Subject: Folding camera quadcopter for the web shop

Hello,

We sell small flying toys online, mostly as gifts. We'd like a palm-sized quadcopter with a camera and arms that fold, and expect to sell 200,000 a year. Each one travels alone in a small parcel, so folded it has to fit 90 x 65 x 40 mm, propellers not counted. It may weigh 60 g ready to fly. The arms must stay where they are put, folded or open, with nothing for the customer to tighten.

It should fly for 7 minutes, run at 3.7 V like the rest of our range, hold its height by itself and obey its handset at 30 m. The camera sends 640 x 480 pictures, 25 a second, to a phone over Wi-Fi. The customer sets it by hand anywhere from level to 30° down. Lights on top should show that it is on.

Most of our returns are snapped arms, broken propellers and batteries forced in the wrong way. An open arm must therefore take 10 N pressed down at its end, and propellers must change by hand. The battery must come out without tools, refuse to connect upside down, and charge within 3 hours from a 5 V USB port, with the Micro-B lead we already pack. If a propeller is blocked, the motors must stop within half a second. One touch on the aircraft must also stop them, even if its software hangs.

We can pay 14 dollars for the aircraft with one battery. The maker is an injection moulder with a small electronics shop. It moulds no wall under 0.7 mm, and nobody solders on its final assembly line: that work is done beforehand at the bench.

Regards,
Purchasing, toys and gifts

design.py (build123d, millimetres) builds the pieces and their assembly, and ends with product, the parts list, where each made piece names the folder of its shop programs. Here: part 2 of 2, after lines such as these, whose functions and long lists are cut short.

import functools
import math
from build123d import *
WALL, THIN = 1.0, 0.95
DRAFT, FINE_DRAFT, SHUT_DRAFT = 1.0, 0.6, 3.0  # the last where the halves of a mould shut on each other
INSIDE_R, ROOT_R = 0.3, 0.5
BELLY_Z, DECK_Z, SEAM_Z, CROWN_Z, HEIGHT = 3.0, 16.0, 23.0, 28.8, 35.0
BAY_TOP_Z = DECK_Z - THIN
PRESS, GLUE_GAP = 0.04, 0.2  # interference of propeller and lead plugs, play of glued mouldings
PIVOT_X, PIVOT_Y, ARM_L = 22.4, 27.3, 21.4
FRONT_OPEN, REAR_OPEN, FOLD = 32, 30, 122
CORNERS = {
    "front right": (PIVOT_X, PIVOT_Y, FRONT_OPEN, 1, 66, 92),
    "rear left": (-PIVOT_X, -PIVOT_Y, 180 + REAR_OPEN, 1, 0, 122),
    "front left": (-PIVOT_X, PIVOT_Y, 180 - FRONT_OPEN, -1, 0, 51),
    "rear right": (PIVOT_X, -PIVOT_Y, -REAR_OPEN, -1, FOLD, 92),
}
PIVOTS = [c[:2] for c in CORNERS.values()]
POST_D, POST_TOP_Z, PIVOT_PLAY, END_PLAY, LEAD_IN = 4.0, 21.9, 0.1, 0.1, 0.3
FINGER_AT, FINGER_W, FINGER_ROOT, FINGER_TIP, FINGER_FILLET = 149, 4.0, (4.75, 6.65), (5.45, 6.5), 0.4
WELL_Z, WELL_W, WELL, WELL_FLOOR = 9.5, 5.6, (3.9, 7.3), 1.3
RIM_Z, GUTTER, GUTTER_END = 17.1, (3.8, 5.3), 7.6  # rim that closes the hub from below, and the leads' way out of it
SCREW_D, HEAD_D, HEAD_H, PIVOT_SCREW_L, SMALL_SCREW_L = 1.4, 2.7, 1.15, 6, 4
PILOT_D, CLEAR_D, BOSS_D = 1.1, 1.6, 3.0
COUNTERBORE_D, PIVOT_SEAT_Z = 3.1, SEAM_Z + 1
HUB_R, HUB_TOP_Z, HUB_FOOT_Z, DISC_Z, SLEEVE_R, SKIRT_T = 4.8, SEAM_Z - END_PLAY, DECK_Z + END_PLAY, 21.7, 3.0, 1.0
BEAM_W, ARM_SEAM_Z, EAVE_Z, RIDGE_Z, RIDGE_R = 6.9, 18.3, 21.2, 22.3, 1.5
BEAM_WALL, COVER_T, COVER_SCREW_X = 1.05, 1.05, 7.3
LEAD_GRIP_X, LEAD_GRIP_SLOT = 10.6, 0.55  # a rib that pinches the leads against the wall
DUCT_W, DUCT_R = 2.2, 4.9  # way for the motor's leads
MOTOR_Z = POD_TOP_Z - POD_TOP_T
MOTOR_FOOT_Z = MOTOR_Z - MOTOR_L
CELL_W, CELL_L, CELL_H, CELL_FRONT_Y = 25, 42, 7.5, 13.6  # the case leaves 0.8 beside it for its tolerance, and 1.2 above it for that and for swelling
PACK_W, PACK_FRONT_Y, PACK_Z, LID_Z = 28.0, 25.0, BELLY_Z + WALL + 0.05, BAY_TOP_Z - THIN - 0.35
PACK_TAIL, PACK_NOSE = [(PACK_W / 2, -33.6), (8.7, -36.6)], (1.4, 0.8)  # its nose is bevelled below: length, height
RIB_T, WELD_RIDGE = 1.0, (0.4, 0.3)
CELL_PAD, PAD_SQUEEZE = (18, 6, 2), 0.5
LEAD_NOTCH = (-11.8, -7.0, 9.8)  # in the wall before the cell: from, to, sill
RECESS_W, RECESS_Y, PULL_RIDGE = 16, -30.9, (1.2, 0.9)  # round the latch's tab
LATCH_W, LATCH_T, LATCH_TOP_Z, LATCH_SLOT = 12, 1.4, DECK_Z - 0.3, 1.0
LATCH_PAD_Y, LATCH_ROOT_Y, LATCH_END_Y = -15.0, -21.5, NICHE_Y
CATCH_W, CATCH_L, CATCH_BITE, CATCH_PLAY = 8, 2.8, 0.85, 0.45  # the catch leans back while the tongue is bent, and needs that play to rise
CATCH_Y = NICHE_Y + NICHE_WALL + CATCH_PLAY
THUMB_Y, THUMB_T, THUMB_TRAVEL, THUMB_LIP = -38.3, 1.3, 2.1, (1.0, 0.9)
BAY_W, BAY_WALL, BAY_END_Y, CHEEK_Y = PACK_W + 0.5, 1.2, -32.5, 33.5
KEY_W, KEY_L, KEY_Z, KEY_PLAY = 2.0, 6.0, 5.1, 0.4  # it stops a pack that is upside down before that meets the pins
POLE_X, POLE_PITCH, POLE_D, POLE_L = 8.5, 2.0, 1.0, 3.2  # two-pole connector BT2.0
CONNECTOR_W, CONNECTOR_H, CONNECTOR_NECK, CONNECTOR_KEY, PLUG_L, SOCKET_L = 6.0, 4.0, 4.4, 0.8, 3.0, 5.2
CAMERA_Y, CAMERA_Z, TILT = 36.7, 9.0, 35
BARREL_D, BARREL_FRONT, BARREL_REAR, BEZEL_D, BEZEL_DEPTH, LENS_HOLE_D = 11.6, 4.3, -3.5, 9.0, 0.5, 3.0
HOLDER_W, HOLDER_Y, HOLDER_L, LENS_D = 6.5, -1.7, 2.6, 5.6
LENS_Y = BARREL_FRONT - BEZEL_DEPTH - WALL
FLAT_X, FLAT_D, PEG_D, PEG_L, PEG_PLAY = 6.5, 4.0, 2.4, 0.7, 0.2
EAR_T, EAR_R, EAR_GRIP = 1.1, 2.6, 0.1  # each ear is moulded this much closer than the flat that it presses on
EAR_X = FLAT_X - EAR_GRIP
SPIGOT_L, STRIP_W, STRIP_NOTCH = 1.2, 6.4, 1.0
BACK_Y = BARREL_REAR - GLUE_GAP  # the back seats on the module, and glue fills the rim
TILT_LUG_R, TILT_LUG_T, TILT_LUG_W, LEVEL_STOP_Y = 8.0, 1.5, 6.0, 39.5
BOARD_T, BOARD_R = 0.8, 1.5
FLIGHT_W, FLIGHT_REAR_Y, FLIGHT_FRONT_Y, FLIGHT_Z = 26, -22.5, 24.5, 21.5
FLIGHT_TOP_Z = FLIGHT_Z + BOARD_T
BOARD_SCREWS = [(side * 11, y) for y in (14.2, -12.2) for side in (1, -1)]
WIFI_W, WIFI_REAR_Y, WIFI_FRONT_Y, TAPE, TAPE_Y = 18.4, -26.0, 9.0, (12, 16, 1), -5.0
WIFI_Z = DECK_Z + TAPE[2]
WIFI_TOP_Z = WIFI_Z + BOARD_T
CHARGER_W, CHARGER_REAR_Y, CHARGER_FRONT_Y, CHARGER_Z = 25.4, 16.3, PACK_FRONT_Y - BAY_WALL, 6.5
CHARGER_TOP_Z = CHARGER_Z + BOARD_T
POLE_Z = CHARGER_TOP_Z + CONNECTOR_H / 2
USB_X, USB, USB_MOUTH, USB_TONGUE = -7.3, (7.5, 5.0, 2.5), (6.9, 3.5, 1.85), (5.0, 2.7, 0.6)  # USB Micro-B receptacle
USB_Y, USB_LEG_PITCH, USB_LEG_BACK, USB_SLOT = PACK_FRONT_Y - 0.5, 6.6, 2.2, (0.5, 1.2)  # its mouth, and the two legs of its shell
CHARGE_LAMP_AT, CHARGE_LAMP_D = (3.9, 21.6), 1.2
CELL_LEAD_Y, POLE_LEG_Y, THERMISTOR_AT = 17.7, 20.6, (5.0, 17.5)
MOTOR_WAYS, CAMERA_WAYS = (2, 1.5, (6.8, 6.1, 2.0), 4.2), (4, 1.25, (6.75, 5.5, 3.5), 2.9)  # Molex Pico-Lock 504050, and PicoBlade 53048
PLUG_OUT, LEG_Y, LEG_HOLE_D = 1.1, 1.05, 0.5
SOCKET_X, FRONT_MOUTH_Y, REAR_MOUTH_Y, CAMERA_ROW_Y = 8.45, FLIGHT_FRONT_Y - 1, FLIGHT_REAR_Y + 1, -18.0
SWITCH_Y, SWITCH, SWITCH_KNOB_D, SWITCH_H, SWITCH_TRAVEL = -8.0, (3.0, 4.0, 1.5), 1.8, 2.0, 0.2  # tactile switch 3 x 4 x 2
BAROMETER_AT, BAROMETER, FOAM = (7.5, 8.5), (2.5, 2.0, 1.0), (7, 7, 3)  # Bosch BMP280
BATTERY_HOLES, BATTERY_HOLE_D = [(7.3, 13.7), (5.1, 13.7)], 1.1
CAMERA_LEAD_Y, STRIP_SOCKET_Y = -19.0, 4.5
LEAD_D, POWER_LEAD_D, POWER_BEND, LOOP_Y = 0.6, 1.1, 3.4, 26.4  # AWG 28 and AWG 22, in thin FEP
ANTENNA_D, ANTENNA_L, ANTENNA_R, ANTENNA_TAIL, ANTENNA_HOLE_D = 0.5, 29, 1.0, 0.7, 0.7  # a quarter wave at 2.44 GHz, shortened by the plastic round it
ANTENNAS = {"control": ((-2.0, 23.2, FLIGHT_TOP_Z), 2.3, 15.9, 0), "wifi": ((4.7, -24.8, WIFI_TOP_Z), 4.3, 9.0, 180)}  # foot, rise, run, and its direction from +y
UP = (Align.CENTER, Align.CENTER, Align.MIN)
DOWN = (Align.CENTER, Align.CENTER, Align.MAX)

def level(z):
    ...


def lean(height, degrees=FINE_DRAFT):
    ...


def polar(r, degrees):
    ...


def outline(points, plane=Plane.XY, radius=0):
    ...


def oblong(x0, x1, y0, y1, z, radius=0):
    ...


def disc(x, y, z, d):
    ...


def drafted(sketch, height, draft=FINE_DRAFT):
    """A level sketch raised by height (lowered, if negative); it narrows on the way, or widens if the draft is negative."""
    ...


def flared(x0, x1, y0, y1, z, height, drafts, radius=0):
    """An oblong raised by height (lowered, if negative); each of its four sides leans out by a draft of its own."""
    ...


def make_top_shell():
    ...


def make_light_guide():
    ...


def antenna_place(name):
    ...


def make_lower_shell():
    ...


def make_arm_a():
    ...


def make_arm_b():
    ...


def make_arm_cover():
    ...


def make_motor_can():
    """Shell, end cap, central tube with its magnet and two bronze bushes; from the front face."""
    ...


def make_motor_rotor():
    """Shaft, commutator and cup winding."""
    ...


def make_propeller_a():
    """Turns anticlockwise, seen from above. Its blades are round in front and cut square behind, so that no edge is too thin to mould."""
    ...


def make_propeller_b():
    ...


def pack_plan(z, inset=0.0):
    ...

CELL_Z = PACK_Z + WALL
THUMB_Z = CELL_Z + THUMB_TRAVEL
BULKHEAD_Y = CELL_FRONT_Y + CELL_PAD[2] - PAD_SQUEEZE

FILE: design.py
PADS_AT = [Location((x, y, CELL_Z + CELL_H / 2), (way * 90, 0, 0)) for x, y, way in ((0, RECESS_Y + WALL, -1), (2.5, BULKHEAD_Y, 1))]
PORTS = [(POLE_X, CONNECTOR_NECK, CONNECTOR_H), (USB_X, USB[0], USB[2])]  # in the front wall: place, width, height


def tab_recess():
    """In the tray's tail. Its floor stops the latch's tab."""
    with BuildPart() as recess:
        add(flared(-RECESS_W / 2, RECESS_W / 2, THUMB_Y - 15, RECESS_Y, LID_Z, CELL_Z - LID_Z, (-SHUT_DRAFT, -SHUT_DRAFT, -SHUT_DRAFT, -FINE_DRAFT), ROOT_R))
        fillet(recess.edges().group_by(Axis.Z)[0], INSIDE_R)
    return recess.part


def key_groove(grow=0.0):
    half = KEY_W / 2 + KEY_PLAY + grow
    with BuildPart() as groove:
        add(drafted(oblong(-half, half, PACK_FRONT_Y - KEY_L - KEY_PLAY - grow, PACK_FRONT_Y + 2, PACK_Z, ROOT_R + grow), KEY_Z + KEY_PLAY + grow - PACK_Z, DRAFT))
        if not grow:
            fillet(groove.edges().group_by(Axis.Z)[-1], INSIDE_R)
    return groove.part


@functools.cache
def tray_room():
    """The cell's room and the charge board's, with a wall between them that ends below the lid and is notched for the leads."""
    half, rear, wall_z = PACK_W / 2 - WALL, BULKHEAD_Y + RIB_T, CELL_Z + CELL_H + 0.5
    with BuildPart() as cell_room:
        with BuildSketch(level(LID_Z), mode=Mode.PRIVATE) as rim:
            add(pack_plan(0, WALL))
            add([oblong(-PACK_W, PACK_W, BULKHEAD_Y, PACK_FRONT_Y, 0), oblong(-RECESS_W / 2 - WALL, RECESS_W / 2 + WALL, THUMB_Y, RECESS_Y + WALL, 0, ROOT_R + WALL)], mode=Mode.SUBTRACT)
            fillet(rim.vertices().group_by(Axis.Y)[0] + rim.vertices().group_by(Axis.Y)[-1], ROOT_R)
        add(drafted(rim.sketch, CELL_Z - LID_Z))
        fillet(cell_room.edges().group_by(Axis.Z)[0], INSIDE_R + 0.1)
    with BuildPart() as room:
        add(drafted(oblong(-half, half, rear, PACK_FRONT_Y - WALL, LID_Z, ROOT_R), CHARGER_Z - LID_Z))
        # hollows under the charge board, between the ledges and ribs that carry it
        run = lean(LID_Z - CHARGER_Z)
        for x0, x1 in ((run - half, USB_X - RIB_T / 2), (USB_X + RIB_T / 2, half - 0.9 * WALL)):
            with BuildPart(mode=Mode.PRIVATE) as hollow:
                add(drafted(oblong(x0, x1, rear + run, CHARGER_FRONT_Y - 0.8, CHARGER_Z, ROOT_R), CELL_Z - CHARGER_Z))
                add(key_groove(WALL), mode=Mode.SUBTRACT)
                fillet(hollow.edges().group_by(Axis.Z)[0], INSIDE_R)
            add(hollow.part)
        add(cell_room.part)
        add(drafted(oblong(-half, half, BULKHEAD_Y - 1, rear + 1, LID_Z), wall_z - LID_Z))
        add(drafted(oblong(*LEAD_NOTCH[:2], BULKHEAD_Y - 1, rear + 1, LEAD_NOTCH[2]), LID_Z - LEAD_NOTCH[2], -DRAFT))
    return room.part


def tray_notches():
    """For the two sockets, and for the latch to dip into."""
    sill = LID_Z - WALL
    notches = [drafted(oblong(x - w / 2 - 0.05, x + w / 2 + 0.05, PACK_FRONT_Y - 1.5, PACK_FRONT_Y + 1, CHARGER_TOP_Z), LID_Z - CHARGER_TOP_Z, -SHUT_DRAFT) for x, w, _ in PORTS]
    return notches + [drafted(oblong(-LATCH_W / 2 - 0.5, LATCH_W / 2 + 0.5, RECESS_Y - 1, RECESS_Y + 2, sill), LID_Z - sill, -DRAFT), tab_recess()]


def make_battery_tray():
    with BuildPart() as tray:
        add(drafted(pack_plan(LID_Z), PACK_Z - LID_Z))
        fillet(tray.edges().group_by(Axis.Z)[0], 0.6)
        extrude(outline([(PACK_FRONT_Y - PACK_NOSE[0], PACK_Z), (PACK_FRONT_Y, PACK_Z), (PACK_FRONT_Y, PACK_Z + PACK_NOSE[1])], Plane.YZ), PACK_W, both=True, mode=Mode.SUBTRACT)
        # the floor runs on under the tab, with a ridge for the finger that pinches it from below
        sole = [(THUMB_Y, CELL_Z), (THUMB_Y, PACK_Z - PULL_RIDGE[1]), (THUMB_Y + PULL_RIDGE[0], PACK_Z - PULL_RIDGE[1]), (THUMB_Y + PULL_RIDGE[0] + 0.2, PACK_Z), (RECESS_Y, PACK_Z), (RECESS_Y, CELL_Z)]
        with BuildSketch(Plane.YZ) as side:
            Polygon(*sole, align=None)
            fillet([v for v in side.vertices() if v.Y < CELL_Z - 0.1], INSIDE_R)
        extrude(amount=RECESS_W / 2 - 0.8, both=True)
        add([tray_room(), key_groove()], mode=Mode.SUBTRACT)
        add(tray_notches(), mode=Mode.SUBTRACT)
    return tray.part


def weld_ridges():
    """Under the lid's edge. They lead the ultrasound and melt into the tray's rim, in which they are drawn."""
    x, (w, h) = PACK_W / 2 - WALL / 2, WELD_RIDGE
    seams = [((x, PACK_FRONT_Y - 1.5), (x, PACK_TAIL[0][1] + 1)), ((x - 0.8, PACK_TAIL[0][1]), (PACK_TAIL[1][0] + 0.5, PACK_TAIL[1][1] + 0.9)), ((RECESS_W / 2 + WALL / 2, PACK_TAIL[1][1] + 1.5), (RECESS_W / 2 + WALL / 2, RECESS_Y))]
    seams += [((-a[0], a[1]), (-b[0], b[1])) for a, b in seams] + [((USB_X + USB[0] / 2 + 0.5, PACK_FRONT_Y - WALL / 2), (POLE_X - CONNECTOR_NECK / 2 - 0.5, PACK_FRONT_Y - WALL / 2))]
    with BuildPart() as ridges:
        for start, end in seams:
            way = Vector(end) - Vector(start)
            extrude(outline([(0, -w / 2), (0, w / 2), (h, 0)], Plane((*start, LID_Z), (0, 0, -1), way)), way.length)
    return ridges.part


def make_battery_lid():
    top, under, leg_y = LID_Z + THIN, LATCH_TOP_Z - LATCH_T, LATCH_END_Y + THUMB_T
    with BuildPart() as latch:  # a tongue above the lid's level, so that it doesn't dip onto the cell; a leg, and a tab with a lip to pull by
        tab_z = THUMB_Z + THUMB_T
        tongue = [(LATCH_PAD_Y, LID_Z), (LATCH_PAD_Y, top), (LATCH_ROOT_Y + 2, LATCH_TOP_Z), (LATCH_END_Y + 0.1, LATCH_TOP_Z), (LATCH_END_Y, tab_z),
                  (THUMB_Y + THUMB_LIP[0] + 0.3, tab_z), (THUMB_Y + THUMB_LIP[0], tab_z + THUMB_LIP[1]), (THUMB_Y, tab_z + THUMB_LIP[1]), (THUMB_Y, THUMB_Z),
                  (leg_y, THUMB_Z), (leg_y + 0.1, under), (LATCH_ROOT_Y - 1, under), (LATCH_ROOT_Y + 0.5, LID_Z)]
        with BuildSketch(Plane.YZ) as side:
            Polygon(*tongue, align=None)
            fillet([v for v in side.vertices() if v.X < LATCH_ROOT_Y], INSIDE_R)
        extrude(amount=LATCH_W / 2, both=True)
        add(drafted(oblong(-LATCH_W / 2, LATCH_W / 2, THUMB_Y - 1, LATCH_PAD_Y + 1, THUMB_Z), DECK_Z - THUMB_Z), mode=Mode.INTERSECT)
        tip = DECK_Z + CATCH_BITE
        extrude(outline([(CATCH_Y, LATCH_TOP_Z), (CATCH_Y + CATCH_L, LATCH_TOP_Z), (CATCH_Y + 0.6, tip), (CATCH_Y, tip)], Plane.YZ), CATCH_W / 2, both=True)
    with BuildPart() as lid:
        add(drafted(pack_plan(LID_Z), THIN, DRAFT))
        extrude(oblong(-RECESS_W / 2, RECESS_W / 2, THUMB_Y, RECESS_Y, LID_Z, 0.5), THIN, mode=Mode.SUBTRACT)
        extrude(oblong(-LATCH_W / 2 - LATCH_SLOT, LATCH_W / 2 + LATCH_SLOT, THUMB_Y, LATCH_ROOT_Y, LID_Z, LATCH_SLOT / 2), THIN, mode=Mode.SUBTRACT)
        add(latch.part)
        # lips that find the tray's walls; tabs that close the sockets' notches, and ribs that hold the sockets down
        x = PACK_W / 2 - WALL - 0.05
        for way in (1, -1):
            for y0, y1 in ((CHARGER_REAR_Y + 1, CHARGER_FRONT_Y - 1), (PACK_TAIL[0][1] + 1, RECESS_Y + 1.5)):
                add(drafted(oblong(way * (x - WALL), way * x, y0, y1, LID_Z), -WALL, 5))
        for x, w, h in PORTS:
            drop, half = CHARGER_TOP_Z + h + 0.05 - LID_Z, w / 2 + lean(LID_Z - CHARGER_TOP_Z, SHUT_DRAFT)
            add(flared(x - half, x + half, PACK_FRONT_Y - WALL - 0.1, PACK_FRONT_Y - 0.05, LID_Z, drop, (-SHUT_DRAFT, -SHUT_DRAFT, -FINE_DRAFT, -FINE_DRAFT)))
            add(drafted(oblong(x - WALL / 2, x + WALL / 2, PACK_FRONT_Y - USB[1] + 0.5, PACK_FRONT_Y - 0.5, LID_Z), drop))
        with Locations((*CHARGE_LAMP_AT, top)):
            Hole(CHARGE_LAMP_D / 2, THIN)
        add(weld_ridges())
    return lid.part


def make_cell():
    """Lithium-polymer pouch 752540, 42 long with its protection board; from the middle of its front end."""
    with BuildPart() as cell:
        Box(CELL_W, CELL_L, CELL_H, align=(Align.CENTER, Align.MAX, Align.MIN))
        fillet(cell.edges().filter_by(Axis.Y), 1.5)
    return cell.part


def connector_body(neck, length):
    """Its two upper edges are bevelled as a key."""
    with BuildPart() as body:
        Box(CONNECTOR_NECK, neck, CONNECTOR_H, align=(Align.CENTER, Align.MIN, Align.CENTER))
        chamfer(body.edges().filter_by(Axis.Y).group_by(Axis.Z)[-1], CONNECTOR_KEY)
        with Locations((0, neck, 0)):
            Box(CONNECTOR_W, length, CONNECTOR_H, align=(Align.CENTER, Align.MIN, Align.CENTER))
    return body.part


def make_battery_plug():
    with BuildPart() as plug:
        add(connector_body(BAY_WALL, PLUG_L))
        with BuildSketch(Plane.XZ), GridLocations(POLE_PITCH, 0, 2, 1):
            Circle(POLE_D / 2)
        extrude(amount=POLE_L)
        chamfer(plug.edges().group_by(Axis.Y)[0], 0.25)
    return plug.part


def make_battery_socket():
    with BuildPart() as socket:
        add(connector_body(BAY_WALL, SOCKET_L - BAY_WALL))
        with BuildSketch(Plane.XZ), GridLocations(POLE_PITCH, 0, 2, 1):
            Circle(POLE_D / 2 + 0.02)
        extrude(amount=-POLE_L - 0.3, mode=Mode.SUBTRACT)
        chamfer(socket.edges().filter_by(GeomType.CIRCLE).group_by(Axis.Y)[0], LEAD_IN)
        with Locations((0, PACK_FRONT_Y - POLE_LEG_Y, -CONNECTOR_H / 2)), GridLocations(POLE_PITCH, 0, 2, 1):
            Cylinder(BATTERY_HOLE_D / 2 - 0.1, BOARD_T + 0.8, align=DOWN)
    return socket.part


def make_usb_socket():
    """From the middle of its mouth's lower edge; it looks along y."""
    front = (Align.CENTER, Align.MAX, Align.CENTER)
    with BuildPart() as socket:
        with Locations((0, 0, USB[2] / 2)):
            Box(*USB, align=front)
        chamfer(socket.edges().filter_by(Axis.Y).group_by(Axis.Z)[0], 0.9)
        with BuildSketch(Plane.XZ) as mouth:
            with Locations((0, USB[2] / 2)):
                Rectangle(USB_MOUTH[0], USB_MOUTH[2])
            chamfer(mouth.vertices().group_by(Axis.Y)[0], 0.75)
        extrude(amount=USB_MOUTH[1], mode=Mode.SUBTRACT)
        with Locations((0, USB_TONGUE[1] - USB_MOUTH[1], USB[2] / 2 + 0.35)):
            Box(*USB_TONGUE, align=front)
        with Locations((0, -USB_LEG_BACK, USB[2] / 5)), GridLocations(USB_LEG_PITCH, 0, 2, 1):
            Box(USB_SLOT[0] / 2, USB_SLOT[1] / 2, USB[2] / 5 + BOARD_T, align=DOWN)
    return socket.part


def foam_block(size):
    with BuildPart() as block:
        with BuildSketch():
            RectangleRounded(*size[:2], 0.5)
        extrude(amount=size[2])
    return block.part


def make_cell_pad():
    return foam_block(CELL_PAD)


def make_board_tape():
    return foam_block(TAPE)


def make_barometer_foam():
    return foam_block(FOAM)


# ---- Camera: each piece looks along its z, with its y toward the floor

BORE_R = BARREL_D / 2 - WALL


@functools.cache
def barrel_room():
    length = LENS_Y - BARREL_REAR
    with BuildPart() as room:
        revolve(outline([(0, BARREL_REAR), (BORE_R, BARREL_REAR), (BORE_R, BARREL_REAR + SPIGOT_L), (BORE_R - lean(length), LENS_Y), (0, LENS_Y)], Plane.XZ), Axis.Z)
        fillet(room.edges().sort_by(Axis.Z)[-1], INSIDE_R)
        for turn in range(0, 360, 90):  # ribs that hold the module's square
            add(drafted(oblong(-WALL / 2, WALL / 2, HOLDER_W / 2 + 0.07, BARREL_D, HOLDER_Y + 0.5), length, -FINE_DRAFT).rotate(Axis.Z, turn), mode=Mode.SUBTRACT)
    return room.part


def strip_notch():
    return drafted(oblong(-STRIP_W / 2, STRIP_W / 2, -BARREL_D / 2 - 1, -BARREL_D / 4, BARREL_REAR), STRIP_NOTCH, DRAFT)


def make_camera_barrel():
    with BuildPart() as barrel:
        for end in (BARREL_FRONT, BARREL_REAR):
            add(drafted(disc(0, 0, 0, BARREL_D), end))
        fillet(barrel.edges().sort_by(Axis.Z)[-1], 0.5)
        Cylinder(FLAT_D / 2, 2 * FLAT_X, rotation=(0, 90, 0))  # flats on which the ears press
        Cylinder(PEG_D / 2, 2 * (FLAT_X + PEG_L), rotation=(0, 90, 0))  # pegs that snap into the ears
        ends = barrel.edges().group_by(Axis.X)
        chamfer(ends[0] + ends[-1], 0.2)
        add(barrel_room(), mode=Mode.SUBTRACT)
        floor = BARREL_FRONT - BEZEL_DEPTH
        revolve(outline([(0, LENS_Y), (LENS_HOLE_D / 2, LENS_Y), (LENS_HOLE_D / 2, LENS_Y + 0.5), (LENS_HOLE_D / 2 + 0.5, floor), (BEZEL_D / 2, floor), (BEZEL_D / 2 + 0.3, BARREL_FRONT), (0, BARREL_FRONT)], Plane.XZ), Axis.Z, mode=Mode.SUBTRACT)
        add(strip_notch(), mode=Mode.SUBTRACT)
    return barrel.part


def make_camera_back():
    touch = math.degrees(math.asin((BAY_TOP_Z - CAMERA_Z - TILT_LUG_T / 2) / TILT_LUG_R))
    back, up = polar(TILT_LUG_R, touch - TILT)
    with BuildPart() as cap:
        add(drafted(disc(0, 0, BACK_Y, BARREL_D), -WALL, DRAFT))
        fillet(cap.edges().sort_by(Axis.Z)[0], 0.5)
        with BuildSketch(level(BACK_Y)):  # spigot, open for the camera's strip
            Circle(BORE_R - GLUE_GAP / 2)
            Circle(BORE_R - GLUE_GAP / 2 - WALL, mode=Mode.SUBTRACT)
            Rectangle(STRIP_W, BARREL_D, align=(Align.CENTER, Align.MAX), mode=Mode.SUBTRACT)
        extrude(amount=SPIGOT_L + GLUE_GAP)
        add(drafted(disc(0, 0, BACK_Y, 2 * WALL), HOLDER_Y - BACK_Y, DRAFT))  # holds the module forward
        with BuildSketch(Plane.YZ):  # lug that ends the tilt
            with Locations((-up, -back)):
                Circle(TILT_LUG_T / 2)
                Rectangle(TILT_LUG_T, back + BACK_Y - WALL / 2, align=(Align.CENTER, Align.MIN))
        extrude(amount=TILT_LUG_W / 2, both=True)
    return cap.part


def make_camera_module():
    with BuildPart() as module:
        with Locations((0, 0, HOLDER_Y)):
            Box(HOLDER_W, HOLDER_W, HOLDER_L, align=UP)
            Cylinder(LENS_D / 2, LENS_Y - HOLDER_Y, align=UP)
        with Locations((0, 0, LENS_Y - 1.2)):
            Sphere(1.6)
    return module.part


# ---- Boards and what stands on them

def ways(kind):
    count, pitch, *_ = kind
    return [(k - (count - 1) / 2) * pitch for k in range(count)]


MOTOR_MOUTHS = {name: (math.copysign(SOCKET_X, x), FRONT_MOUTH_Y if y > 0 else REAR_MOUTH_Y) for name, (x, y, *_) in CORNERS.items()}
CAMERA_MOUTH_Y = CAMERA_ROW_Y + LEG_Y - CAMERA_WAYS[2][1]
POLE_XS = [POLE_X + way * POLE_PITCH / 2 for way in (1, -1)]


def bare_board(width, rear, front, holes):
    with BuildPart() as board:
        with BuildSketch():
            with Locations((0, (rear + front) / 2)):
                RectangleRounded(width, front - rear, BOARD_R)
            for d, places in holes:
                with Locations(*places):
                    Circle(d / 2, mode=Mode.SUBTRACT)
        extrude(amount=BOARD_T)
    return board.part


def make_flight_board():
    legs = [(x, CAMERA_ROW_Y) for x in ways(CAMERA_WAYS)]
    return bare_board(FLIGHT_W, FLIGHT_REAR_Y, FLIGHT_FRONT_Y, [(CLEAR_D, BOARD_SCREWS), (LEG_HOLE_D, legs), (BATTERY_HOLE_D, BATTERY_HOLES), (ANTENNA_HOLE_D, [ANTENNAS["control"][0][:2]])])


def make_wifi_board():
    return bare_board(WIFI_W, WIFI_REAR_Y, WIFI_FRONT_Y, [(LEG_HOLE_D, [(x, CAMERA_LEAD_Y) for x in ways(CAMERA_WAYS)]), (ANTENNA_HOLE_D, [ANTENNAS["wifi"][0][:2]])])


def make_charge_board():
    with BuildPart() as board:
        add(bare_board(CHARGER_W, CHARGER_REAR_Y, CHARGER_FRONT_Y, [(BATTERY_HOLE_D, [(x, y) for x in POLE_XS for y in (CELL_LEAD_Y, POLE_LEG_Y)]), (LEG_HOLE_D, [THERMISTOR_AT])]))
        with BuildSketch(), Locations((USB_X, USB_Y - USB_LEG_BACK)), GridLocations(USB_LEG_PITCH, 0, 2, 1):
            SlotOverall(USB_SLOT[1], USB_SLOT[0], rotation=90)
        extrude(amount=BOARD_T, mode=Mode.SUBTRACT)
    return board.part


def plug_section(kind, grow):
    """A lead plug's section with its key, at the socket's mouth."""
    width, _, height = kind[2]
    with BuildSketch(Plane.XZ) as sketch, Locations((0, height / 2)):
        Rectangle(width - 1.4 + 2 * grow, 0.6 * height + 2 * grow)
        with Locations((0, 0.3 * height)):
            Rectangle(0.8 + 2 * grow, 0.2 * height + 2 * grow)
    return sketch.sketch


def lead_socket(kind):
    """From the middle of its mouth's lower edge; it looks along y."""
    with BuildPart() as socket:
        Box(*kind[2], align=(Align.CENTER, Align.MAX, Align.MIN))
        extrude(plug_section(kind, 0), kind[3], mode=Mode.SUBTRACT)
    return socket.part


def lead_plug(kind):
    width, _, height = kind[2]
    with BuildPart() as plug:
        extrude(Pos(0, PLUG_OUT) * plug_section(kind, PRESS / 4), kind[3] + PLUG_OUT)
        with Locations((0, PLUG_OUT, height / 2)):
            Box(width, 0.6, 0.6 * height, align=(Align.CENTER, Align.MAX, Align.CENTER))
    return plug.part


def make_motor_socket():
    return lead_socket(MOTOR_WAYS)


def make_motor_plug():
    return lead_plug(MOTOR_WAYS)


def make_camera_socket():
    with BuildPart() as socket:
        add(lead_socket(CAMERA_WAYS))
        with Locations(*[(x, CAMERA_MOUTH_Y - CAMERA_ROW_Y, 0) for x in ways(CAMERA_WAYS)]):
            Cylinder(0.2, BOARD_T + 1, align=DOWN)
    return socket.part


def make_camera_plug():
    return lead_plug(CAMERA_WAYS)


def make_power_switch():
    with BuildPart() as switch:
        Box(*SWITCH, align=UP)
        with Locations((0, 0, SWITCH[2])):
            Hole(SWITCH_KNOB_D / 2 + 0.02, SWITCH[2] / 2 + SWITCH_TRAVEL)
    return switch.part


def make_switch_plunger():
    with BuildPart() as plunger, Locations((0, 0, SWITCH_H)):
        Cylinder(SWITCH_KNOB_D / 2, SWITCH_H - SWITCH[2] / 2, align=DOWN)
    return plunger.part


def make_barometer():
    with BuildPart() as chip:
        Box(*BAROMETER, align=UP)
    return chip.part


def antenna_legs(name):
    """Its three straights, from the end that is soldered."""
    _, rise, run, _ = ANTENNAS[name]
    free = [rise - ANTENNA_R, run - 2 * ANTENNA_R]
    return BOARD_T + ANTENNA_TAIL + free[0], free[1], round(ANTENNA_L - sum(free) - math.pi * ANTENNA_R, 1)


def antenna_wire(name):
    """From its hole in the top of the board. Its enamel gives way to the solder there."""
    _, rise, run, _ = ANTENNAS[name]
    with BuildPart() as wire:
        with BuildLine():
            FilletPolyline((0, 0, -BOARD_T - ANTENNA_TAIL), (0, 0, rise), (0, run, rise), (ANTENNA_R + antenna_legs(name)[2], run, rise), radius=ANTENNA_R)
        with BuildSketch(level(-BOARD_T - ANTENNA_TAIL)):
            Circle(ANTENNA_D / 2)
        sweep()
    return wire.part


def make_antenna():
    return antenna_wire("control")


def make_wifi_antenna():
    return antenna_wire("wifi")


def tapping_screw(length):
    r, head_r, point = SCREW_D / 2, HEAD_D / 2, 1.1
    with BuildPart() as screw:
        with BuildSketch(Plane.XZ):
            with BuildLine():
                Polyline((0, HEAD_H), (0, -length), (0.15, -length), (r, point - length), (r, 0), (head_r, 0), (head_r, 0.65))
                TangentArc((0, HEAD_H), (head_r, 0.65), tangent=(1, 0))
            make_face()
        revolve(axis=Axis.Z)
        for plane in (Plane.XZ, Plane.YZ):
            extrude(outline([(-0.9, HEAD_H), (-0.25, 0.25), (0.25, 0.25), (0.9, HEAD_H)], plane), 0.18, both=True, mode=Mode.SUBTRACT)
    return screw.part


def make_pivot_screw():
    return tapping_screw(PIVOT_SCREW_L)


def make_small_screw():
    return tapping_screw(SMALL_SCREW_L)


# ---- Places

ARM_AT = {name: Location((x, y, 0), heading - hand * folded) for name, (x, y, heading, hand, folded, _) in CORNERS.items()}
MOTOR_AT = {name: place * Pos(ARM_L, 0, MOTOR_Z) for name, place in ARM_AT.items()}
PROPELLER_AT = {name: Location((MOTOR_AT[name].position.X, MOTOR_AT[name].position.Y, 0), corner[5]) for name, corner in CORNERS.items()}
SOCKET_AT = {name: Location((x, y, FLIGHT_TOP_Z), 0 if y > 0 else 180) for name, (x, y) in (MOTOR_MOUTHS | {"camera": (0, CAMERA_MOUTH_Y)}).items()}
CAMERA_AT = Location((0, CAMERA_Y, CAMERA_Z), (-90, 0, 0))
HAND_A, HAND_B = ([name for name, corner in CORNERS.items() if corner[3] == hand] for hand in (1, -1))


# ---- Leads

def stop(body, place, point, way):
    """A point of a lead and its direction there, both given from place."""
    at = (place * Pos(*point)).position
    return [body, [round(v, 2) for v in at], [round(v, 2) for v in ((place * Pos(Vector(point) + Vector(way))).position - at).normalized()]]


def lead(diameter, colour, through):
    return {"d": diameter, "finish": f"{colour} plastic", "through": through}

def motor_lead(name, wire):
    """From the motor's foot up the duct, through the arm's grip, down round the sleeve inside the hub, out by the gutter, and through a loop to its plug.
    Folding unwinds it from the sleeve into the loop; opening draws it back."""
    x, y, heading, hand, folded, _ = CORNERS[name]
    bend, side, lift = 3 * LEAD_D + 0.15, 0.8 * wire - 0.4, (LEAD_D + 0.01) * wire
    high, low, groove = ARM_SEAM_Z + LEAD_D / 2 + 0.03 + lift, DECK_Z + LEAD_D / 2 + 0.02 + lift, SLEEVE_R + 0.42
    duct, grip = ARM_L - DUCT_R + 0.7, BEAM_W / 2 - BEAM_WALL - LEAD_D / 2
    in_arm = [((duct + 2 * bend, side, MOTOR_FOOT_Z), (0, 0, -1)), ((duct + bend, side, MOTOR_FOOT_Z - bend), (-1, 0, 0)), ((duct, side, MOTOR_FOOT_Z), (0, 0, 1)),
              ((duct, side, high - bend), (0, 0, 1)), ((duct - bend, side, high), (-1, 0, 0)), ((LEAD_GRIP_X + WALL / 2, grip, high), (-1, 0, 0)), ((COVER_SCREW_X - 1.3, grip, high), (-1, 0, 0))]
    wrap = FOLD - folded
    steps = math.ceil(wrap / 45)
    if steps:
        for k in range(steps):
            turn, fall = -wrap * k / steps, (low - high) / math.radians(wrap) / groove
            in_arm.append(((*polar(groove, turn), high + (low - high) * k / steps), (*polar(1, turn - 90), fall if k else 0)))
        in_gutter = [((0, groove, low), (1, 0, 0))]
    else:
        in_arm.append(((groove + 0.2, 0.3, high - 0.7), (-0.2, -1, -1.1)))
        in_gutter = [((2.2, groove + 0.2, low), (1, 0.25, 0))]
    in_gutter += [((GUTTER_END - 2.5, sum(GUTTER) / 2 - 0.2, low), (1, 0, 0)), ((GUTTER_END, sum(GUTTER) / 2 - 0.2, low), (1, 0, 0))]
    way_x, way_z = SOCKET_X + ways(MOTOR_WAYS)[wire], FLIGHT_TOP_Z + MOTOR_WAYS[2][2] / 2
    end, r = abs(MOTOR_MOUTHS[name][1]) + PLUG_OUT, (way_z - low) / 2
    turn_y, run_x = LOOP_Y + math.radians(folded) * groove / 2, PIVOT_X - GUTTER_END - 2.5
    loop = [((run_x, LOOP_Y - 0.5, low), (0, 1, 0)), ((run_x - 1.2 + 0.6 * wire, turn_y + r, low + r), (-0.3, 0, 1)), ((way_x, turn_y - 0.8, way_z), (0, -1, 0)), ((way_x, end, way_z), (0, -1, 0))]
    if folded:
        loop.insert(1, ((run_x, turn_y, low), (0, 1, 0)))
    sx, sy = math.copysign(1, x), math.copysign(1, y)
    legs = [(f"{name} arm", ARM_AT[name], 1, hand, in_arm), ("frame", Location((x, y, 0), heading + hand * FINGER_AT), 1, hand, in_gutter), ("frame", Location(), sx, sy, loop)]
    through = [stop(body, place, (u * p[0], v * p[1], p[2]), (u * d[0], v * d[1], d[2])) for body, place, u, v, path in legs for p, d in path]
    return lead(LEAD_D, (("black", "white"), ("red", "blue"))[hand < 0][wire], through)  # white and red go to pin 1


def laid(body, path):
    return [stop(body, Location(), p, d) for p, d in path]


def camera_lead(x, colour):
    """From the plug at the flight board's tail, back under it, into the Wi-Fi board."""
    start, high, low = CAMERA_MOUTH_Y - PLUG_OUT, FLIGHT_TOP_Z + CAMERA_WAYS[2][2] / 2, WIFI_TOP_Z + 2
    r = (high - low) / 2
    return lead(LEAD_D, colour, laid("frame", [((x, start, high), (0, -1, 0)), ((x, start - 0.5, high), (0, -1, 0)), ((x, start - 0.5 - r, high - r), (0, 0, -1)), ((x, start - 0.5, low), (0, 1, 0)),
                                               ((x, CAMERA_LEAD_Y - 2, low), (0, 1, 0)), ((x, CAMERA_LEAD_Y, WIFI_TOP_Z), (0, 0, -1))]))


def camera_strip():
    """Flexible strip, 20 ways: from the sensor up through the deck, over a slack hump, into the Wi-Fi board."""
    y, z = CAMERA_Y + BARREL_REAR + STRIP_NOTCH / 2, WIFI_TOP_Z + 0.9
    inside = [((0, CAMERA_Y + HOLDER_Y, CAMERA_Z + 2.5), (0, -1, 0)), ((0, y, CAMERA_Z + BARREL_D / 2 - 0.5), (0, 0, 1))]
    outside = [((0, y + 1.5, DECK_Z + 2), (0, 0.2, 1)), ((0, y - 0.5, DECK_Z + 4.5), (0, -1, 0)), ((0, FLIGHT_FRONT_Y + 1, z), (0, -1, 0)), ((0, WIFI_FRONT_Y - 0.1, z), (0, -1, 0))]
    return lead(0.2, "#c07a1e", laid("camera", inside) + laid("frame", outside))


def battery_lead(pole, colour):
    """Soldered to plug and flight board on the bench. It runs forward under the board to the plug, whose pocket lies clear of the board."""
    (x, y), plug_x, plug_y, r = BATTERY_HOLES[pole], POLE_XS[pole], PACK_FRONT_Y + BAY_WALL + PLUG_L / 2, POWER_BEND
    z = FLIGHT_Z - r
    return lead(POWER_LEAD_D, colour, laid("frame", [((x, y, FLIGHT_Z), (0, 0, -1)), ((x, y + r, z), (0, 1, 0)), ((plug_x, plug_y - r, z), (0, 1, 0)),
                                                     ((plug_x, plug_y, z - r), (0, 0, -1)), ((plug_x, plug_y, POLE_Z + CONNECTOR_H / 2), (0, 0, -1))]))


def cell_lead(diameter, colour, x, above, hole):
    """From the cell's protection board through the notch and across the pack, so that cell and charge board are soldered together outside it."""
    r, z = 3 * diameter + 0.1, LEAD_NOTCH[2] + above
    return lead(diameter, colour, laid("battery", [((x, CELL_FRONT_Y, z), (0, 1, 0)), ((x, hole[1] - r, z), (0, 1, 0)), ((x + r, hole[1], z), (1, 0, 0)),
                                                   ((hole[0] - r, hole[1], z), (1, 0, 0)), ((*hole, z - r), (0, 0, -1)), ((*hole, CHARGER_TOP_Z), (0, 0, -1))]))


if __name__ == "__main__":
    arm_a, arm_b, cover, propeller_a, propeller_b = make_arm_a(), make_arm_b(), make_arm_cover(), make_propeller_a(), make_propeller_b()
    can, rotor, motor_socket, motor_plug = make_motor_can(), make_motor_rotor(), make_motor_socket(), make_motor_plug()
    pivot_screw, small_screw, cell_pad = make_pivot_screw(), make_small_screw(), make_cell_pad()
    assembly = Compound(children=[
        Location() * make_lower_shell(),  # Lower shell-1
        Location() * make_top_shell(),  # Top shell-1
        Location() * make_light_guide(),  # Light guide-1
        *[Location((x, y, PIVOT_SEAT_Z), 25 * k) * pivot_screw for k, (x, y) in enumerate(PIVOTS)],  # Pivot screw
        *[ARM_AT[name] * arm_a for name in HAND_A],  # Arm A
        *[ARM_AT[name] * arm_b for name in HAND_B],  # Arm B
        *[place * cover for place in ARM_AT.values()],  # Arm cover
        *[place * Location((COVER_SCREW_X, 0, ARM_SEAM_Z - COVER_T), (180, 0, 0)) * small_screw for place in ARM_AT.values()],  # Cover screw
        *[place * can for place in MOTOR_AT.values()],  # Motor can
        *[place * rotor for place in MOTOR_AT.values()],  # Motor rotor
        *[PROPELLER_AT[name] * propeller_a for name in HAND_A],  # Propeller A
        *[PROPELLER_AT[name] * propeller_b for name in HAND_B],  # Propeller B
        Pos(0, 0, FLIGHT_Z) * make_flight_board(),  # Flight board-1
        *[Pos(x, y, FLIGHT_TOP_Z) * small_screw for x, y in BOARD_SCREWS],  # Board screw
        *[SOCKET_AT[name] * motor_socket for name in CORNERS],  # Motor socket
        *[SOCKET_AT[name] * motor_plug for name in CORNERS],  # Motor plug
        SOCKET_AT["camera"] * make_camera_socket(),  # Camera socket-1
        SOCKET_AT["camera"] * make_camera_plug(),  # Camera plug-1
        Pos(0, SWITCH_Y, FLIGHT_TOP_Z) * make_power_switch(),  # Power switch-1
        Pos(0, SWITCH_Y, FLIGHT_TOP_Z) * make_switch_plunger(),  # Switch plunger-1
        Pos(*BAROMETER_AT, FLIGHT_TOP_Z) * make_barometer(),  # Barometer-1
        Pos(*BAROMETER_AT, FLIGHT_TOP_Z) * make_barometer_foam(),  # Barometer foam-1
        antenna_place("control") * make_antenna(),  # Antenna-1
        Pos(0, TAPE_Y, DECK_Z) * make_board_tape(),  # Board tape-1
        Pos(0, 0, WIFI_Z) * make_wifi_board(),  # Wifi board-1
        antenna_place("wifi") * make_wifi_antenna(),  # Wifi antenna-1
        CAMERA_AT * make_camera_barrel(),  # Camera barrel-1
        CAMERA_AT * make_camera_back(),  # Camera back-1
        CAMERA_AT * make_camera_module(),  # Camera module-1
        Pos(POLE_X, PACK_FRONT_Y, POLE_Z) * make_battery_plug(),  # Battery plug-1
        Location() * make_battery_tray(),  # Battery tray-1
        Location() * make_battery_lid(),  # Battery lid-1
        Pos(0, CELL_FRONT_Y, CELL_Z) * make_cell(),  # Cell-1
        *[place * cell_pad for place in PADS_AT],  # Cell pad
        Pos(0, 0, CHARGER_Z) * make_charge_board(),  # Charge board-1
        Pos(USB_X, USB_Y, CHARGER_TOP_Z) * make_usb_socket(),  # USB socket-1
        Location((POLE_X, PACK_FRONT_Y, POLE_Z), 180) * make_battery_socket(),  # Battery socket-1
    ])

    NUMBER = {name: k + 1 for k, name in enumerate(CORNERS)}
    ARM = {name: f"Arm {letter}-{k + 1}" for letter, names in (("A", HAND_A), ("B", HAND_B)) for k, name in enumerate(names)}
    PROPELLER = {name: arm.replace("Arm", "Propeller") for name, arm in ARM.items()}
    FOLD_RANGE = {name: sorted((hand * folded, hand * (folded - FOLD))) for name, (*_, hand, folded, _) in CORNERS.items()}
    OPEN = {name: hand * folded for name, (*_, hand, folded, _) in CORNERS.items()}
    FLYING = {f"{name} fold": angle for name, angle in OPEN.items() if angle}
    BLADES_ASIDE = {"front right": {"front right rotor": -60, "rear right rotor": 70}, "rear right": {"front right rotor": 70, "rear right rotor": -85}}  # turned by hand, so that both arms of a side fold
    ABOVE, BELOW = [0, 0, 1], [0, 0, -1]
    BATTERY_TRAVEL, LATCH_TURN = 63, 7
    BLACK, GLOSS = "#2a2d2d plastic", "#1e2122 plastic"

    def four(piece):
        return [f"{piece}-{n}" for n in NUMBER.values()]

    def moulded(folder, finish=BLACK, material="ABS"):
        return {"folder": folder, "material": material, "finish": finish}

    def bought(name, finish, grams, material="PA6"):
        return {"bought": name, "finish": finish, "grams": grams, "material": material}

    def detent(name):
        x, y, heading, hand, *_ = CORNERS[name]
        dx, dy = polar(sum(FINGER_ROOT) / 2, heading + hand * FINGER_AT)
        half_t, half_w, root_z = (FINGER_ROOT[1] - FINGER_ROOT[0]) / 2 + 0.3, FINGER_W / 2 + 0.3, WELL_Z + FINGER_FILLET
        return {"name": f"{name} detent", "of": "Lower shell-1", "box": [[x + dx - half_t, y + dy - half_w, root_z], [x + dx + half_t, y + dy + half_w, SEAM_Z]],
                "at": [x + dx, y + dy, root_z], "axis": [0, -math.copysign(1, x), 0], "range": [0, 3.6]}

    def ear(name, side):
        x, root_z = side * (EAR_X + EAR_T / 2), BAY_TOP_Z - LEAD_IN
        return {"name": f"{name} ear", "of": "Lower shell-1", "box": [[x - EAR_T, CAMERA_Y - EAR_R - 0.2, CAMERA_Z - EAR_R - 0.2], [x + EAR_T, CAMERA_Y + EAR_R + 0.2, root_z]],
                "at": [x, CAMERA_Y, root_z], "axis": [0, -side, 0], "range": [0, 7]}  # bent furthest once, as the peg passes

    MOTOR = "coreless brushed motor 716, 3.7 V, 5 W, 50000 rpm"
    POWER_CONNECTOR = "battery connector BT2.0, 2 poles, keyed, 9 A and 15 A for 10 s"
    TACTILE_SWITCH = "tactile switch 3 x 4 x 2, 0.2 travel, 50 mA"
    PIVOT_SCREW = {"bought": f"TAPPING {SCREW_D}x{PIVOT_SCREW_L}", "finish": "nickel"}
    SMALL_SCREW = {"bought": f"TAPPING {SCREW_D}x{SMALL_SCREW_L}", "finish": "nickel"}
    product = {
        "name": "Folding mini camera quadcopter",
        "yearly": 200000,
        "pieces": {
            "Lower shell": moulded("lower_shell"),
            "Top shell": moulded("top_shell"),
            "Light guide": moulded("light_guide", "#4050ff plastic", "PC"),
            "Arm A": moulded("arm_a", GLOSS),
            "Arm B": moulded("arm_b", GLOSS),
            "Arm cover": moulded("arm_cover", GLOSS),
            "Propeller A": moulded("propeller_a", BLACK, "PP"),
            "Propeller B": moulded("propeller_b", BLACK, "PP"),
            "Battery tray": moulded("battery_tray"),
            "Battery lid": moulded("battery_lid"),
            "Camera barrel": moulded("camera_barrel", GLOSS),
            "Camera back": moulded("camera_back", GLOSS),
            "Flight board": {"folder": "flight_board", "material": "FR4", "finish": "green plastic"},
            "Wifi board": {"folder": "wifi_board", "material": "FR4", "finish": "green plastic"},
            "Charge board": {"folder": "charge_board", "material": "FR4", "finish": "green plastic"},
            "Antenna": {"folder": "antenna", "material": "copper", "finish": "copper"},
            "Wifi antenna": {"folder": "wifi_antenna", "material": "copper", "finish": "copper"},
            "Barometer foam": {"folder": "barometer_foam", "material": "foam", "finish": "dark grey foam"},
            "Board tape": {"folder": "board_tape", "material": "foam", "finish": "dark grey foam"},
            "Cell pad": {"folder": "cell_pad", "material": "foam", "finish": "dark grey foam"},
            "Motor can": bought(MOTOR, "nickel", 2.2, "steel DC01"),
            "Motor rotor": bought(MOTOR, "stainless steel", 0.5, "stainless steel 420"),
            "Cell": bought("lithium-polymer pouch cell 752540, 3.7 V, 600 mAh, 15 C and 30 C for 10 s, with protection board and thermistor", "aluminium", 12.5, "aluminium"),
            "Battery plug": bought(f"{POWER_CONNECTOR}, pin half", "white plastic", 0.15),
            "Battery socket": bought(f"{POWER_CONNECTOR}, socket half", "white plastic", 0.15),
            "USB socket": bought("USB Micro-B receptacle, right angle, 1.8 A", "stainless steel", 0.2, "stainless steel 304"),
            "Camera module": bought("camera module OV2640 with JPEG encoder, 640 x 480 at 25 frames/s, 2.8 V, with lens and flexible strip", "black plastic", 0.3, "PC"),
            "Motor socket": bought("board socket Pico-Lock 504050, 2 ways at 1.5 pitch, right angle, 3.5 A", "black plastic", 0.1),
            "Motor plug": bought("lead plug Pico-Lock 504051, 2 ways at 1.5 pitch, keyed, 3.5 A", "black plastic", 0.04),
            "Camera socket": bought("board socket PicoBlade 53048, 4 ways at 1.25 pitch, right angle, 1 A", "white plastic", 0.13),
            "Camera plug": bought("lead plug PicoBlade 51021, 4 ways at 1.25 pitch, keyed, 1 A", "white plastic", 0.07),
            "Power switch": bought(TACTILE_SWITCH, "stainless steel", 0.03),
            "Switch plunger": bought(TACTILE_SWITCH, "black plastic", 0.01),
            "Barometer": bought("pressure sensor BMP280, 3.3 V", "stainless steel", 0.01, "stainless steel 304"),
            "Pivot screw": PIVOT_SCREW,
            "Cover screw": SMALL_SCREW,
            "Board screw": SMALL_SCREW,
        },
        "bodies": {
            "frame": ["Lower shell-1", "Top shell-1"],
            **{f"{name} arm": [ARM[name], f"Arm cover-{n}", f"Cover screw-{n}", f"Motor can-{n}"] for name, n in NUMBER.items()},
            **{f"{name} propeller": [f"Motor rotor-{n}", PROPELLER[name]] for name, n in NUMBER.items()},
            "camera": ["Camera barrel-1", "Camera back-1", "Camera module-1"],
            "battery": ["Battery tray-1", "Battery lid-1", "Cell-1", "Cell pad-1", "Cell pad-2", "Charge board-1", "Battery socket-1", "USB socket-1"],
            "plunger": ["Switch plunger-1"],
        },
        "joins": [
            ["Light guide-1", "Top shell-1", "glue"],
            *[[f"Motor can-{n}", ARM[name], "press"] for name, n in NUMBER.items()],
            *[[f"Arm cover-{n}", ARM[name], "snap"] for name, n in NUMBER.items()],
            *[[PROPELLER[name], f"Motor rotor-{n}", "press"] for name, n in NUMBER.items()],
            *[[part, "Flight board-1", "solder"] for part in four("Motor socket") + ["Camera socket-1", "Power switch-1", "Barometer-1", "Antenna-1"]],
            *[[plug, plug.replace("plug", "socket"), "press"] for plug in four("Motor plug") + ["Camera plug-1"]],  # their friction lock
            ["Barometer foam-1", "Flight board-1", "glue"],  # open-cell foam, with adhesive on its rim only, so that the sensor's port stays free
            ["Wifi antenna-1", "Wifi board-1", "solder"],
            *[[wire, "Lower shell-1", "glue"] for wire in ("Antenna-1", "Wifi antenna-1")],
            ["Board tape-1", "Lower shell-1", "glue"],
            ["Wifi board-1", "Board tape-1", "glue"],
            ["Camera back-1", "Camera barrel-1", "glue"],
            ["Battery plug-1", "Lower shell-1", "press"],
            ["Battery lid-1", "Battery tray-1", "weld"],  # by ultrasound
            *[[pad, "Battery tray-1", "glue"] for pad in ("Cell pad-1", "Cell pad-2")],
            *[[socket, "Charge board-1", "solder"] for socket in ("Battery socket-1", "USB socket-1")],
        ],
        "joints": [
            *[{"name": f"{name} fold", "type": "hinge", "on": "frame", "moves": f"{name} arm", "at": [x, y, (DECK_Z + SEAM_Z) / 2], "axis": ABOVE, "range": FOLD_RANGE[name], "holds_by": [f"{name} detent", ARM[name]],
               "after": BLADES_ASIDE.get(name, {})} for name, (x, y, *_) in CORNERS.items()],
            *[{"name": f"{name} rotor", "type": "hinge", "on": f"{name} arm", "moves": f"{name} propeller", "at": list(MOTOR_AT[name].position), "axis": ABOVE, "after": FLYING} for name in CORNERS],
            {"name": "camera tilt", "type": "hinge", "on": "frame", "moves": "camera", "at": [0, CAMERA_Y, CAMERA_Z], "axis": [-1, 0, 0], "range": [0, TILT], "holds_by": ["right ear", "Camera barrel-1"]},
            {"name": "battery slide", "type": "slide", "on": "frame", "moves": "battery", "at": [0, 0, POLE_Z], "axis": [0, -1, 0], "range": [0, BATTERY_TRAVEL], "comes_out": True, "after": {"battery latch": LATCH_TURN}, "holds_by": ["Battery lid-1", "Lower shell-1"]},
            {"name": "power button", "type": "slide", "on": "frame", "moves": "plunger", "at": [0, SWITCH_Y, FLIGHT_TOP_Z + SWITCH_H], "axis": BELOW, "range": [0, SWITCH_TRAVEL], "holds_by": ["Switch plunger-1", "Power switch-1"]},
        ],
        "limbs": [
            *[detent(name) for name in CORNERS],
            ear("right", 1),
            ear("left", -1),
            {"name": "battery latch", "of": "Battery lid-1", "box": [[-LATCH_W / 2 - 0.2, THUMB_Y - 1, THUMB_Z - 1], [LATCH_W / 2 + 0.2, LATCH_ROOT_Y, DECK_Z + 2 * CATCH_BITE]],
             "at": [0, LATCH_ROOT_Y, LATCH_TOP_Z - LATCH_T / 2], "axis": [1, 0, 0], "range": [0, LATCH_TURN]},
        ],
        "followers": [
            *[{"joint": f"{name} detent", "between": [f"{name} detent", ARM[name]], "toward": -1} for name in CORNERS],
            *[{"joint": f"{side} ear", "between": [f"{side} ear", "Camera barrel-1"], "toward": -1} for side in ("right", "left")],
        ],
        "stops": [
            *[{"joint": f"{name} fold", "at": end, "between": [ARM[name], "Top shell-1"]} for name in CORNERS for end in FOLD_RANGE[name]],
            {"joint": "camera tilt", "at": 0, "between": ["Camera barrel-1", "Lower shell-1"]},
            {"joint": "camera tilt", "at": TILT, "between": ["Camera back-1", "Lower shell-1"]},
            {"joint": "battery slide", "at": 0, "between": ["Battery lid-1", "Lower shell-1"]},
        ],
        # 0.7 mN m per A: 1.4 A and 0.2 N of thrust near 30,000 rpm, hover at 23,000; 3.5 A at the start and stalled
        "drives": [{"joint": f"{name} rotor", "by": [f"Motor can-{n}", f"Motor rotor-{n}"], "rated": 0.001, "peak": 0.0024, "speed": 180000, "brake": False} for name, n in NUMBER.items()],
        "tools": [{"on": "Camera barrel-1", "at": [0, CAMERA_Y + BARREL_FRONT, CAMERA_Z], "payload_kg": 0}],
        "balances": True,
        # Rails
        #   VBAT, 3.0 to 4.2 V, 6 A at full power and 14 A as four motors start: cell, its protection board, charge board, battery socket and plug, two leads to J1 of the flight board.
        #   +5V, 0.3 A: USB socket of the pack, which is charged out of the drone; U1 of the charge board reads the cell's thermistor and lights the charge lamp.
        #   +3V3, 60 mA: U1 on the flight board, for controller U2, radio U3, inertial sensor U4, barometer U5 and the lamps, which work down to 2.4 V, and for the amplifiers U6 to U9, down to 2.7 V.
        #   +4V and +3V3, 500 mA: step-up converter U5 and regulator U1 on the Wi-Fi board, fed from VBAT through the camera lead and switched by the flight board's +3V3.
        #   +2V8 and +1V2, 50 mA each: U2 and U4 on the Wi-Fi board, for the camera.
        # Loads and inputs
        #   Front right, rear left, front left and rear right motor, 1.4 A each and 3.5 A at most: Q1 to Q4 with flyback diodes, sockets J2 to J5, all with VBAT on pin 1, a pair of leads through each pivot.
        #   Each motor's current: a 20 milliohm shunt and an amplifier (U6 to U9, 0.4 V for each A), read by U2, which stops all four when one stays for 0.2 s over 1.9 A times its drive (1 at full power).
        #   Camera: flexible strip to J2 of the Wi-Fi board, which sends the camera's JPEG frames on, and the phone's commands down the camera lead to J6 of the flight board.
        #   Power button, which is also the stop: SW1 wakes U1, and through Q5 holds U2 in reset, so that all four gates fall low at a touch, whatever U2 is doing.
        "cables": [
            *[motor_lead(name, wire) for name in CORNERS for wire in (0, 1)],
            *[camera_lead(x, colour) for x, colour in zip(ways(CAMERA_WAYS), ("red", "black", "white", "yellow"))],
            camera_strip(),
            *[battery_lead(pole, colour) for pole, colour in enumerate(("red", "black"))],
            *[cell_lead(POWER_LEAD_D, colour, LEAD_NOTCH[0] + 1.4, above, (x, CELL_LEAD_Y)) for x, above, colour in zip(POLE_XS, (2.4, 1.25), ("red", "black"))],
            cell_lead(LEAD_D, "white", LEAD_NOTCH[1] - 1.4, 0.35, THERMISTOR_AT),
        ],
        "order": [
            {"put": ["Lower shell-1"]},
            {"group": "camera", "steps": [{"put": ["Camera barrel-1"]}, {"put": ["Camera module-1"], "from": [0, -1, 0], "travel": 12}, {"put": ["Camera back-1"], "from": [0, -1, 0], "travel": 8}]},
            {"put": ["@camera"], "from": BELOW, "travel": 15},
            {"put": ["Board tape-1"], "from": ABOVE, "travel": 10},
            {"group": "wifi board", "steps": [{"put": ["Wifi board-1"]}, {"put": ["Wifi antenna-1"], "from": ABOVE, "travel": 5}]},
            {"put": ["@wifi board"], "from": ABOVE, "travel": 10},
            {"group": "flight board", "steps": [
                {"put": ["Flight board-1"]},
                {"put": ["Barometer-1"], "from": ABOVE, "travel": 5},
                {"put": ["Power switch-1", "Switch plunger-1"], "from": ABOVE, "travel": 5},
                {"put": four("Motor socket") + ["Camera socket-1"], "from": ABOVE, "travel": 6},
                {"put": ["Antenna-1"], "from": ABOVE, "travel": 6},
                {"put": ["Barometer foam-1"], "from": ABOVE, "travel": 6}]},
            {"put": ["@flight board"], "from": ABOVE, "travel": 10},
            {"put": four("Board screw"), "from": ABOVE, "travel": 10},
            {"put": ["Battery plug-1"], "path": [[0, 0, 9], [0, 3.5, 0], [0, 0, 10]]},  # it came with the board, on its leads
            {"put": ["Camera plug-1"], "from": [0, -1, 0], "travel": 4},
            *[step for name, n in NUMBER.items() for step in (
                {"group": f"{name} arm", "steps": [
                    {"put": [ARM[name]]},
                    {"put": [f"Motor can-{n}", f"Motor rotor-{n}"], "from": BELOW, "travel": 18},
                    {"put": [f"Arm cover-{n}"], "from": BELOW, "travel": 15},
                    {"put": [f"Cover screw-{n}"], "from": BELOW, "travel": 8}]},
                {"put": [f"@{name} arm"], "from": ABOVE, "travel": 30},
                {"put": [f"Motor plug-{n}"], "from": [0, math.copysign(1, CORNERS[name][1]), 0], "travel": 5})],
            {"group": "top", "steps": [{"put": ["Top shell-1"]}, {"put": ["Light guide-1"], "from": BELOW, "travel": 10}]},
            {"put": ["@top"], "from": ABOVE, "travel": 15},
            {"put": four("Pivot screw"), "from": ABOVE, "travel": 12},
            {"put": list(PROPELLER.values()), "from": ABOVE, "travel": 8},
            {"group": "charge board", "steps": [{"put": ["Charge board-1"]}, {"put": ["Battery socket-1", "USB socket-1"], "from": ABOVE, "travel": 5}]},
            {"group": "battery", "steps": [
                {"put": ["Battery tray-1"]},
                {"put": ["Cell pad-1", "Cell pad-2"], "from": ABOVE, "travel": 10},
                {"put": ["Cell-1"], "from": ABOVE, "travel": 10},
                {"put": ["@charge board"], "from": ABOVE, "travel": 9},
                {"put": ["Battery lid-1"], "from": ABOVE, "travel": 8}]},
            {"put": ["@battery"], "from": [0, -1, 0], "travel": BATTERY_TRAVEL},
        ],
        "show": [
            {"move": {"rear left fold": -FOLD, "rear left rotor": 90}, "seconds": 0.7},
            {"move": {"front left fold": CORNERS["front right"][4], "front left rotor": -30}, "seconds": 0.5},
            {"move": {f"front {side} fold": OPEN[f"front {side}"] for side in ("left", "right")}, "seconds": 0.6},
            {"move": {f"rear {side} fold": OPEN[f"rear {side}"] for side in ("left", "right")}, "seconds": 0.8},
            {"move": {"power button": SWITCH_TRAVEL}, "seconds": 0.2},
            {"move": {"power button": 0}, "seconds": 0.2},
            {"light": True, "seconds": 0.4},
            {"move": {"camera tilt": TILT, **{f"{name} rotor": c[3] * 1800 for name, c in CORNERS.items()}}, "seconds": 2.6, "steady": True},
        ],
        "spec": {
            "grams": 47,
            "volts": 3.7,
            "run_hours": 0.12,
            "loads": [{"on": ARM["front left"], "newtons": 10, "way": BELOW, "at": list(MOTOR_AT["front left"].position)}],  # a finger or a knock on a pod
        },
    }
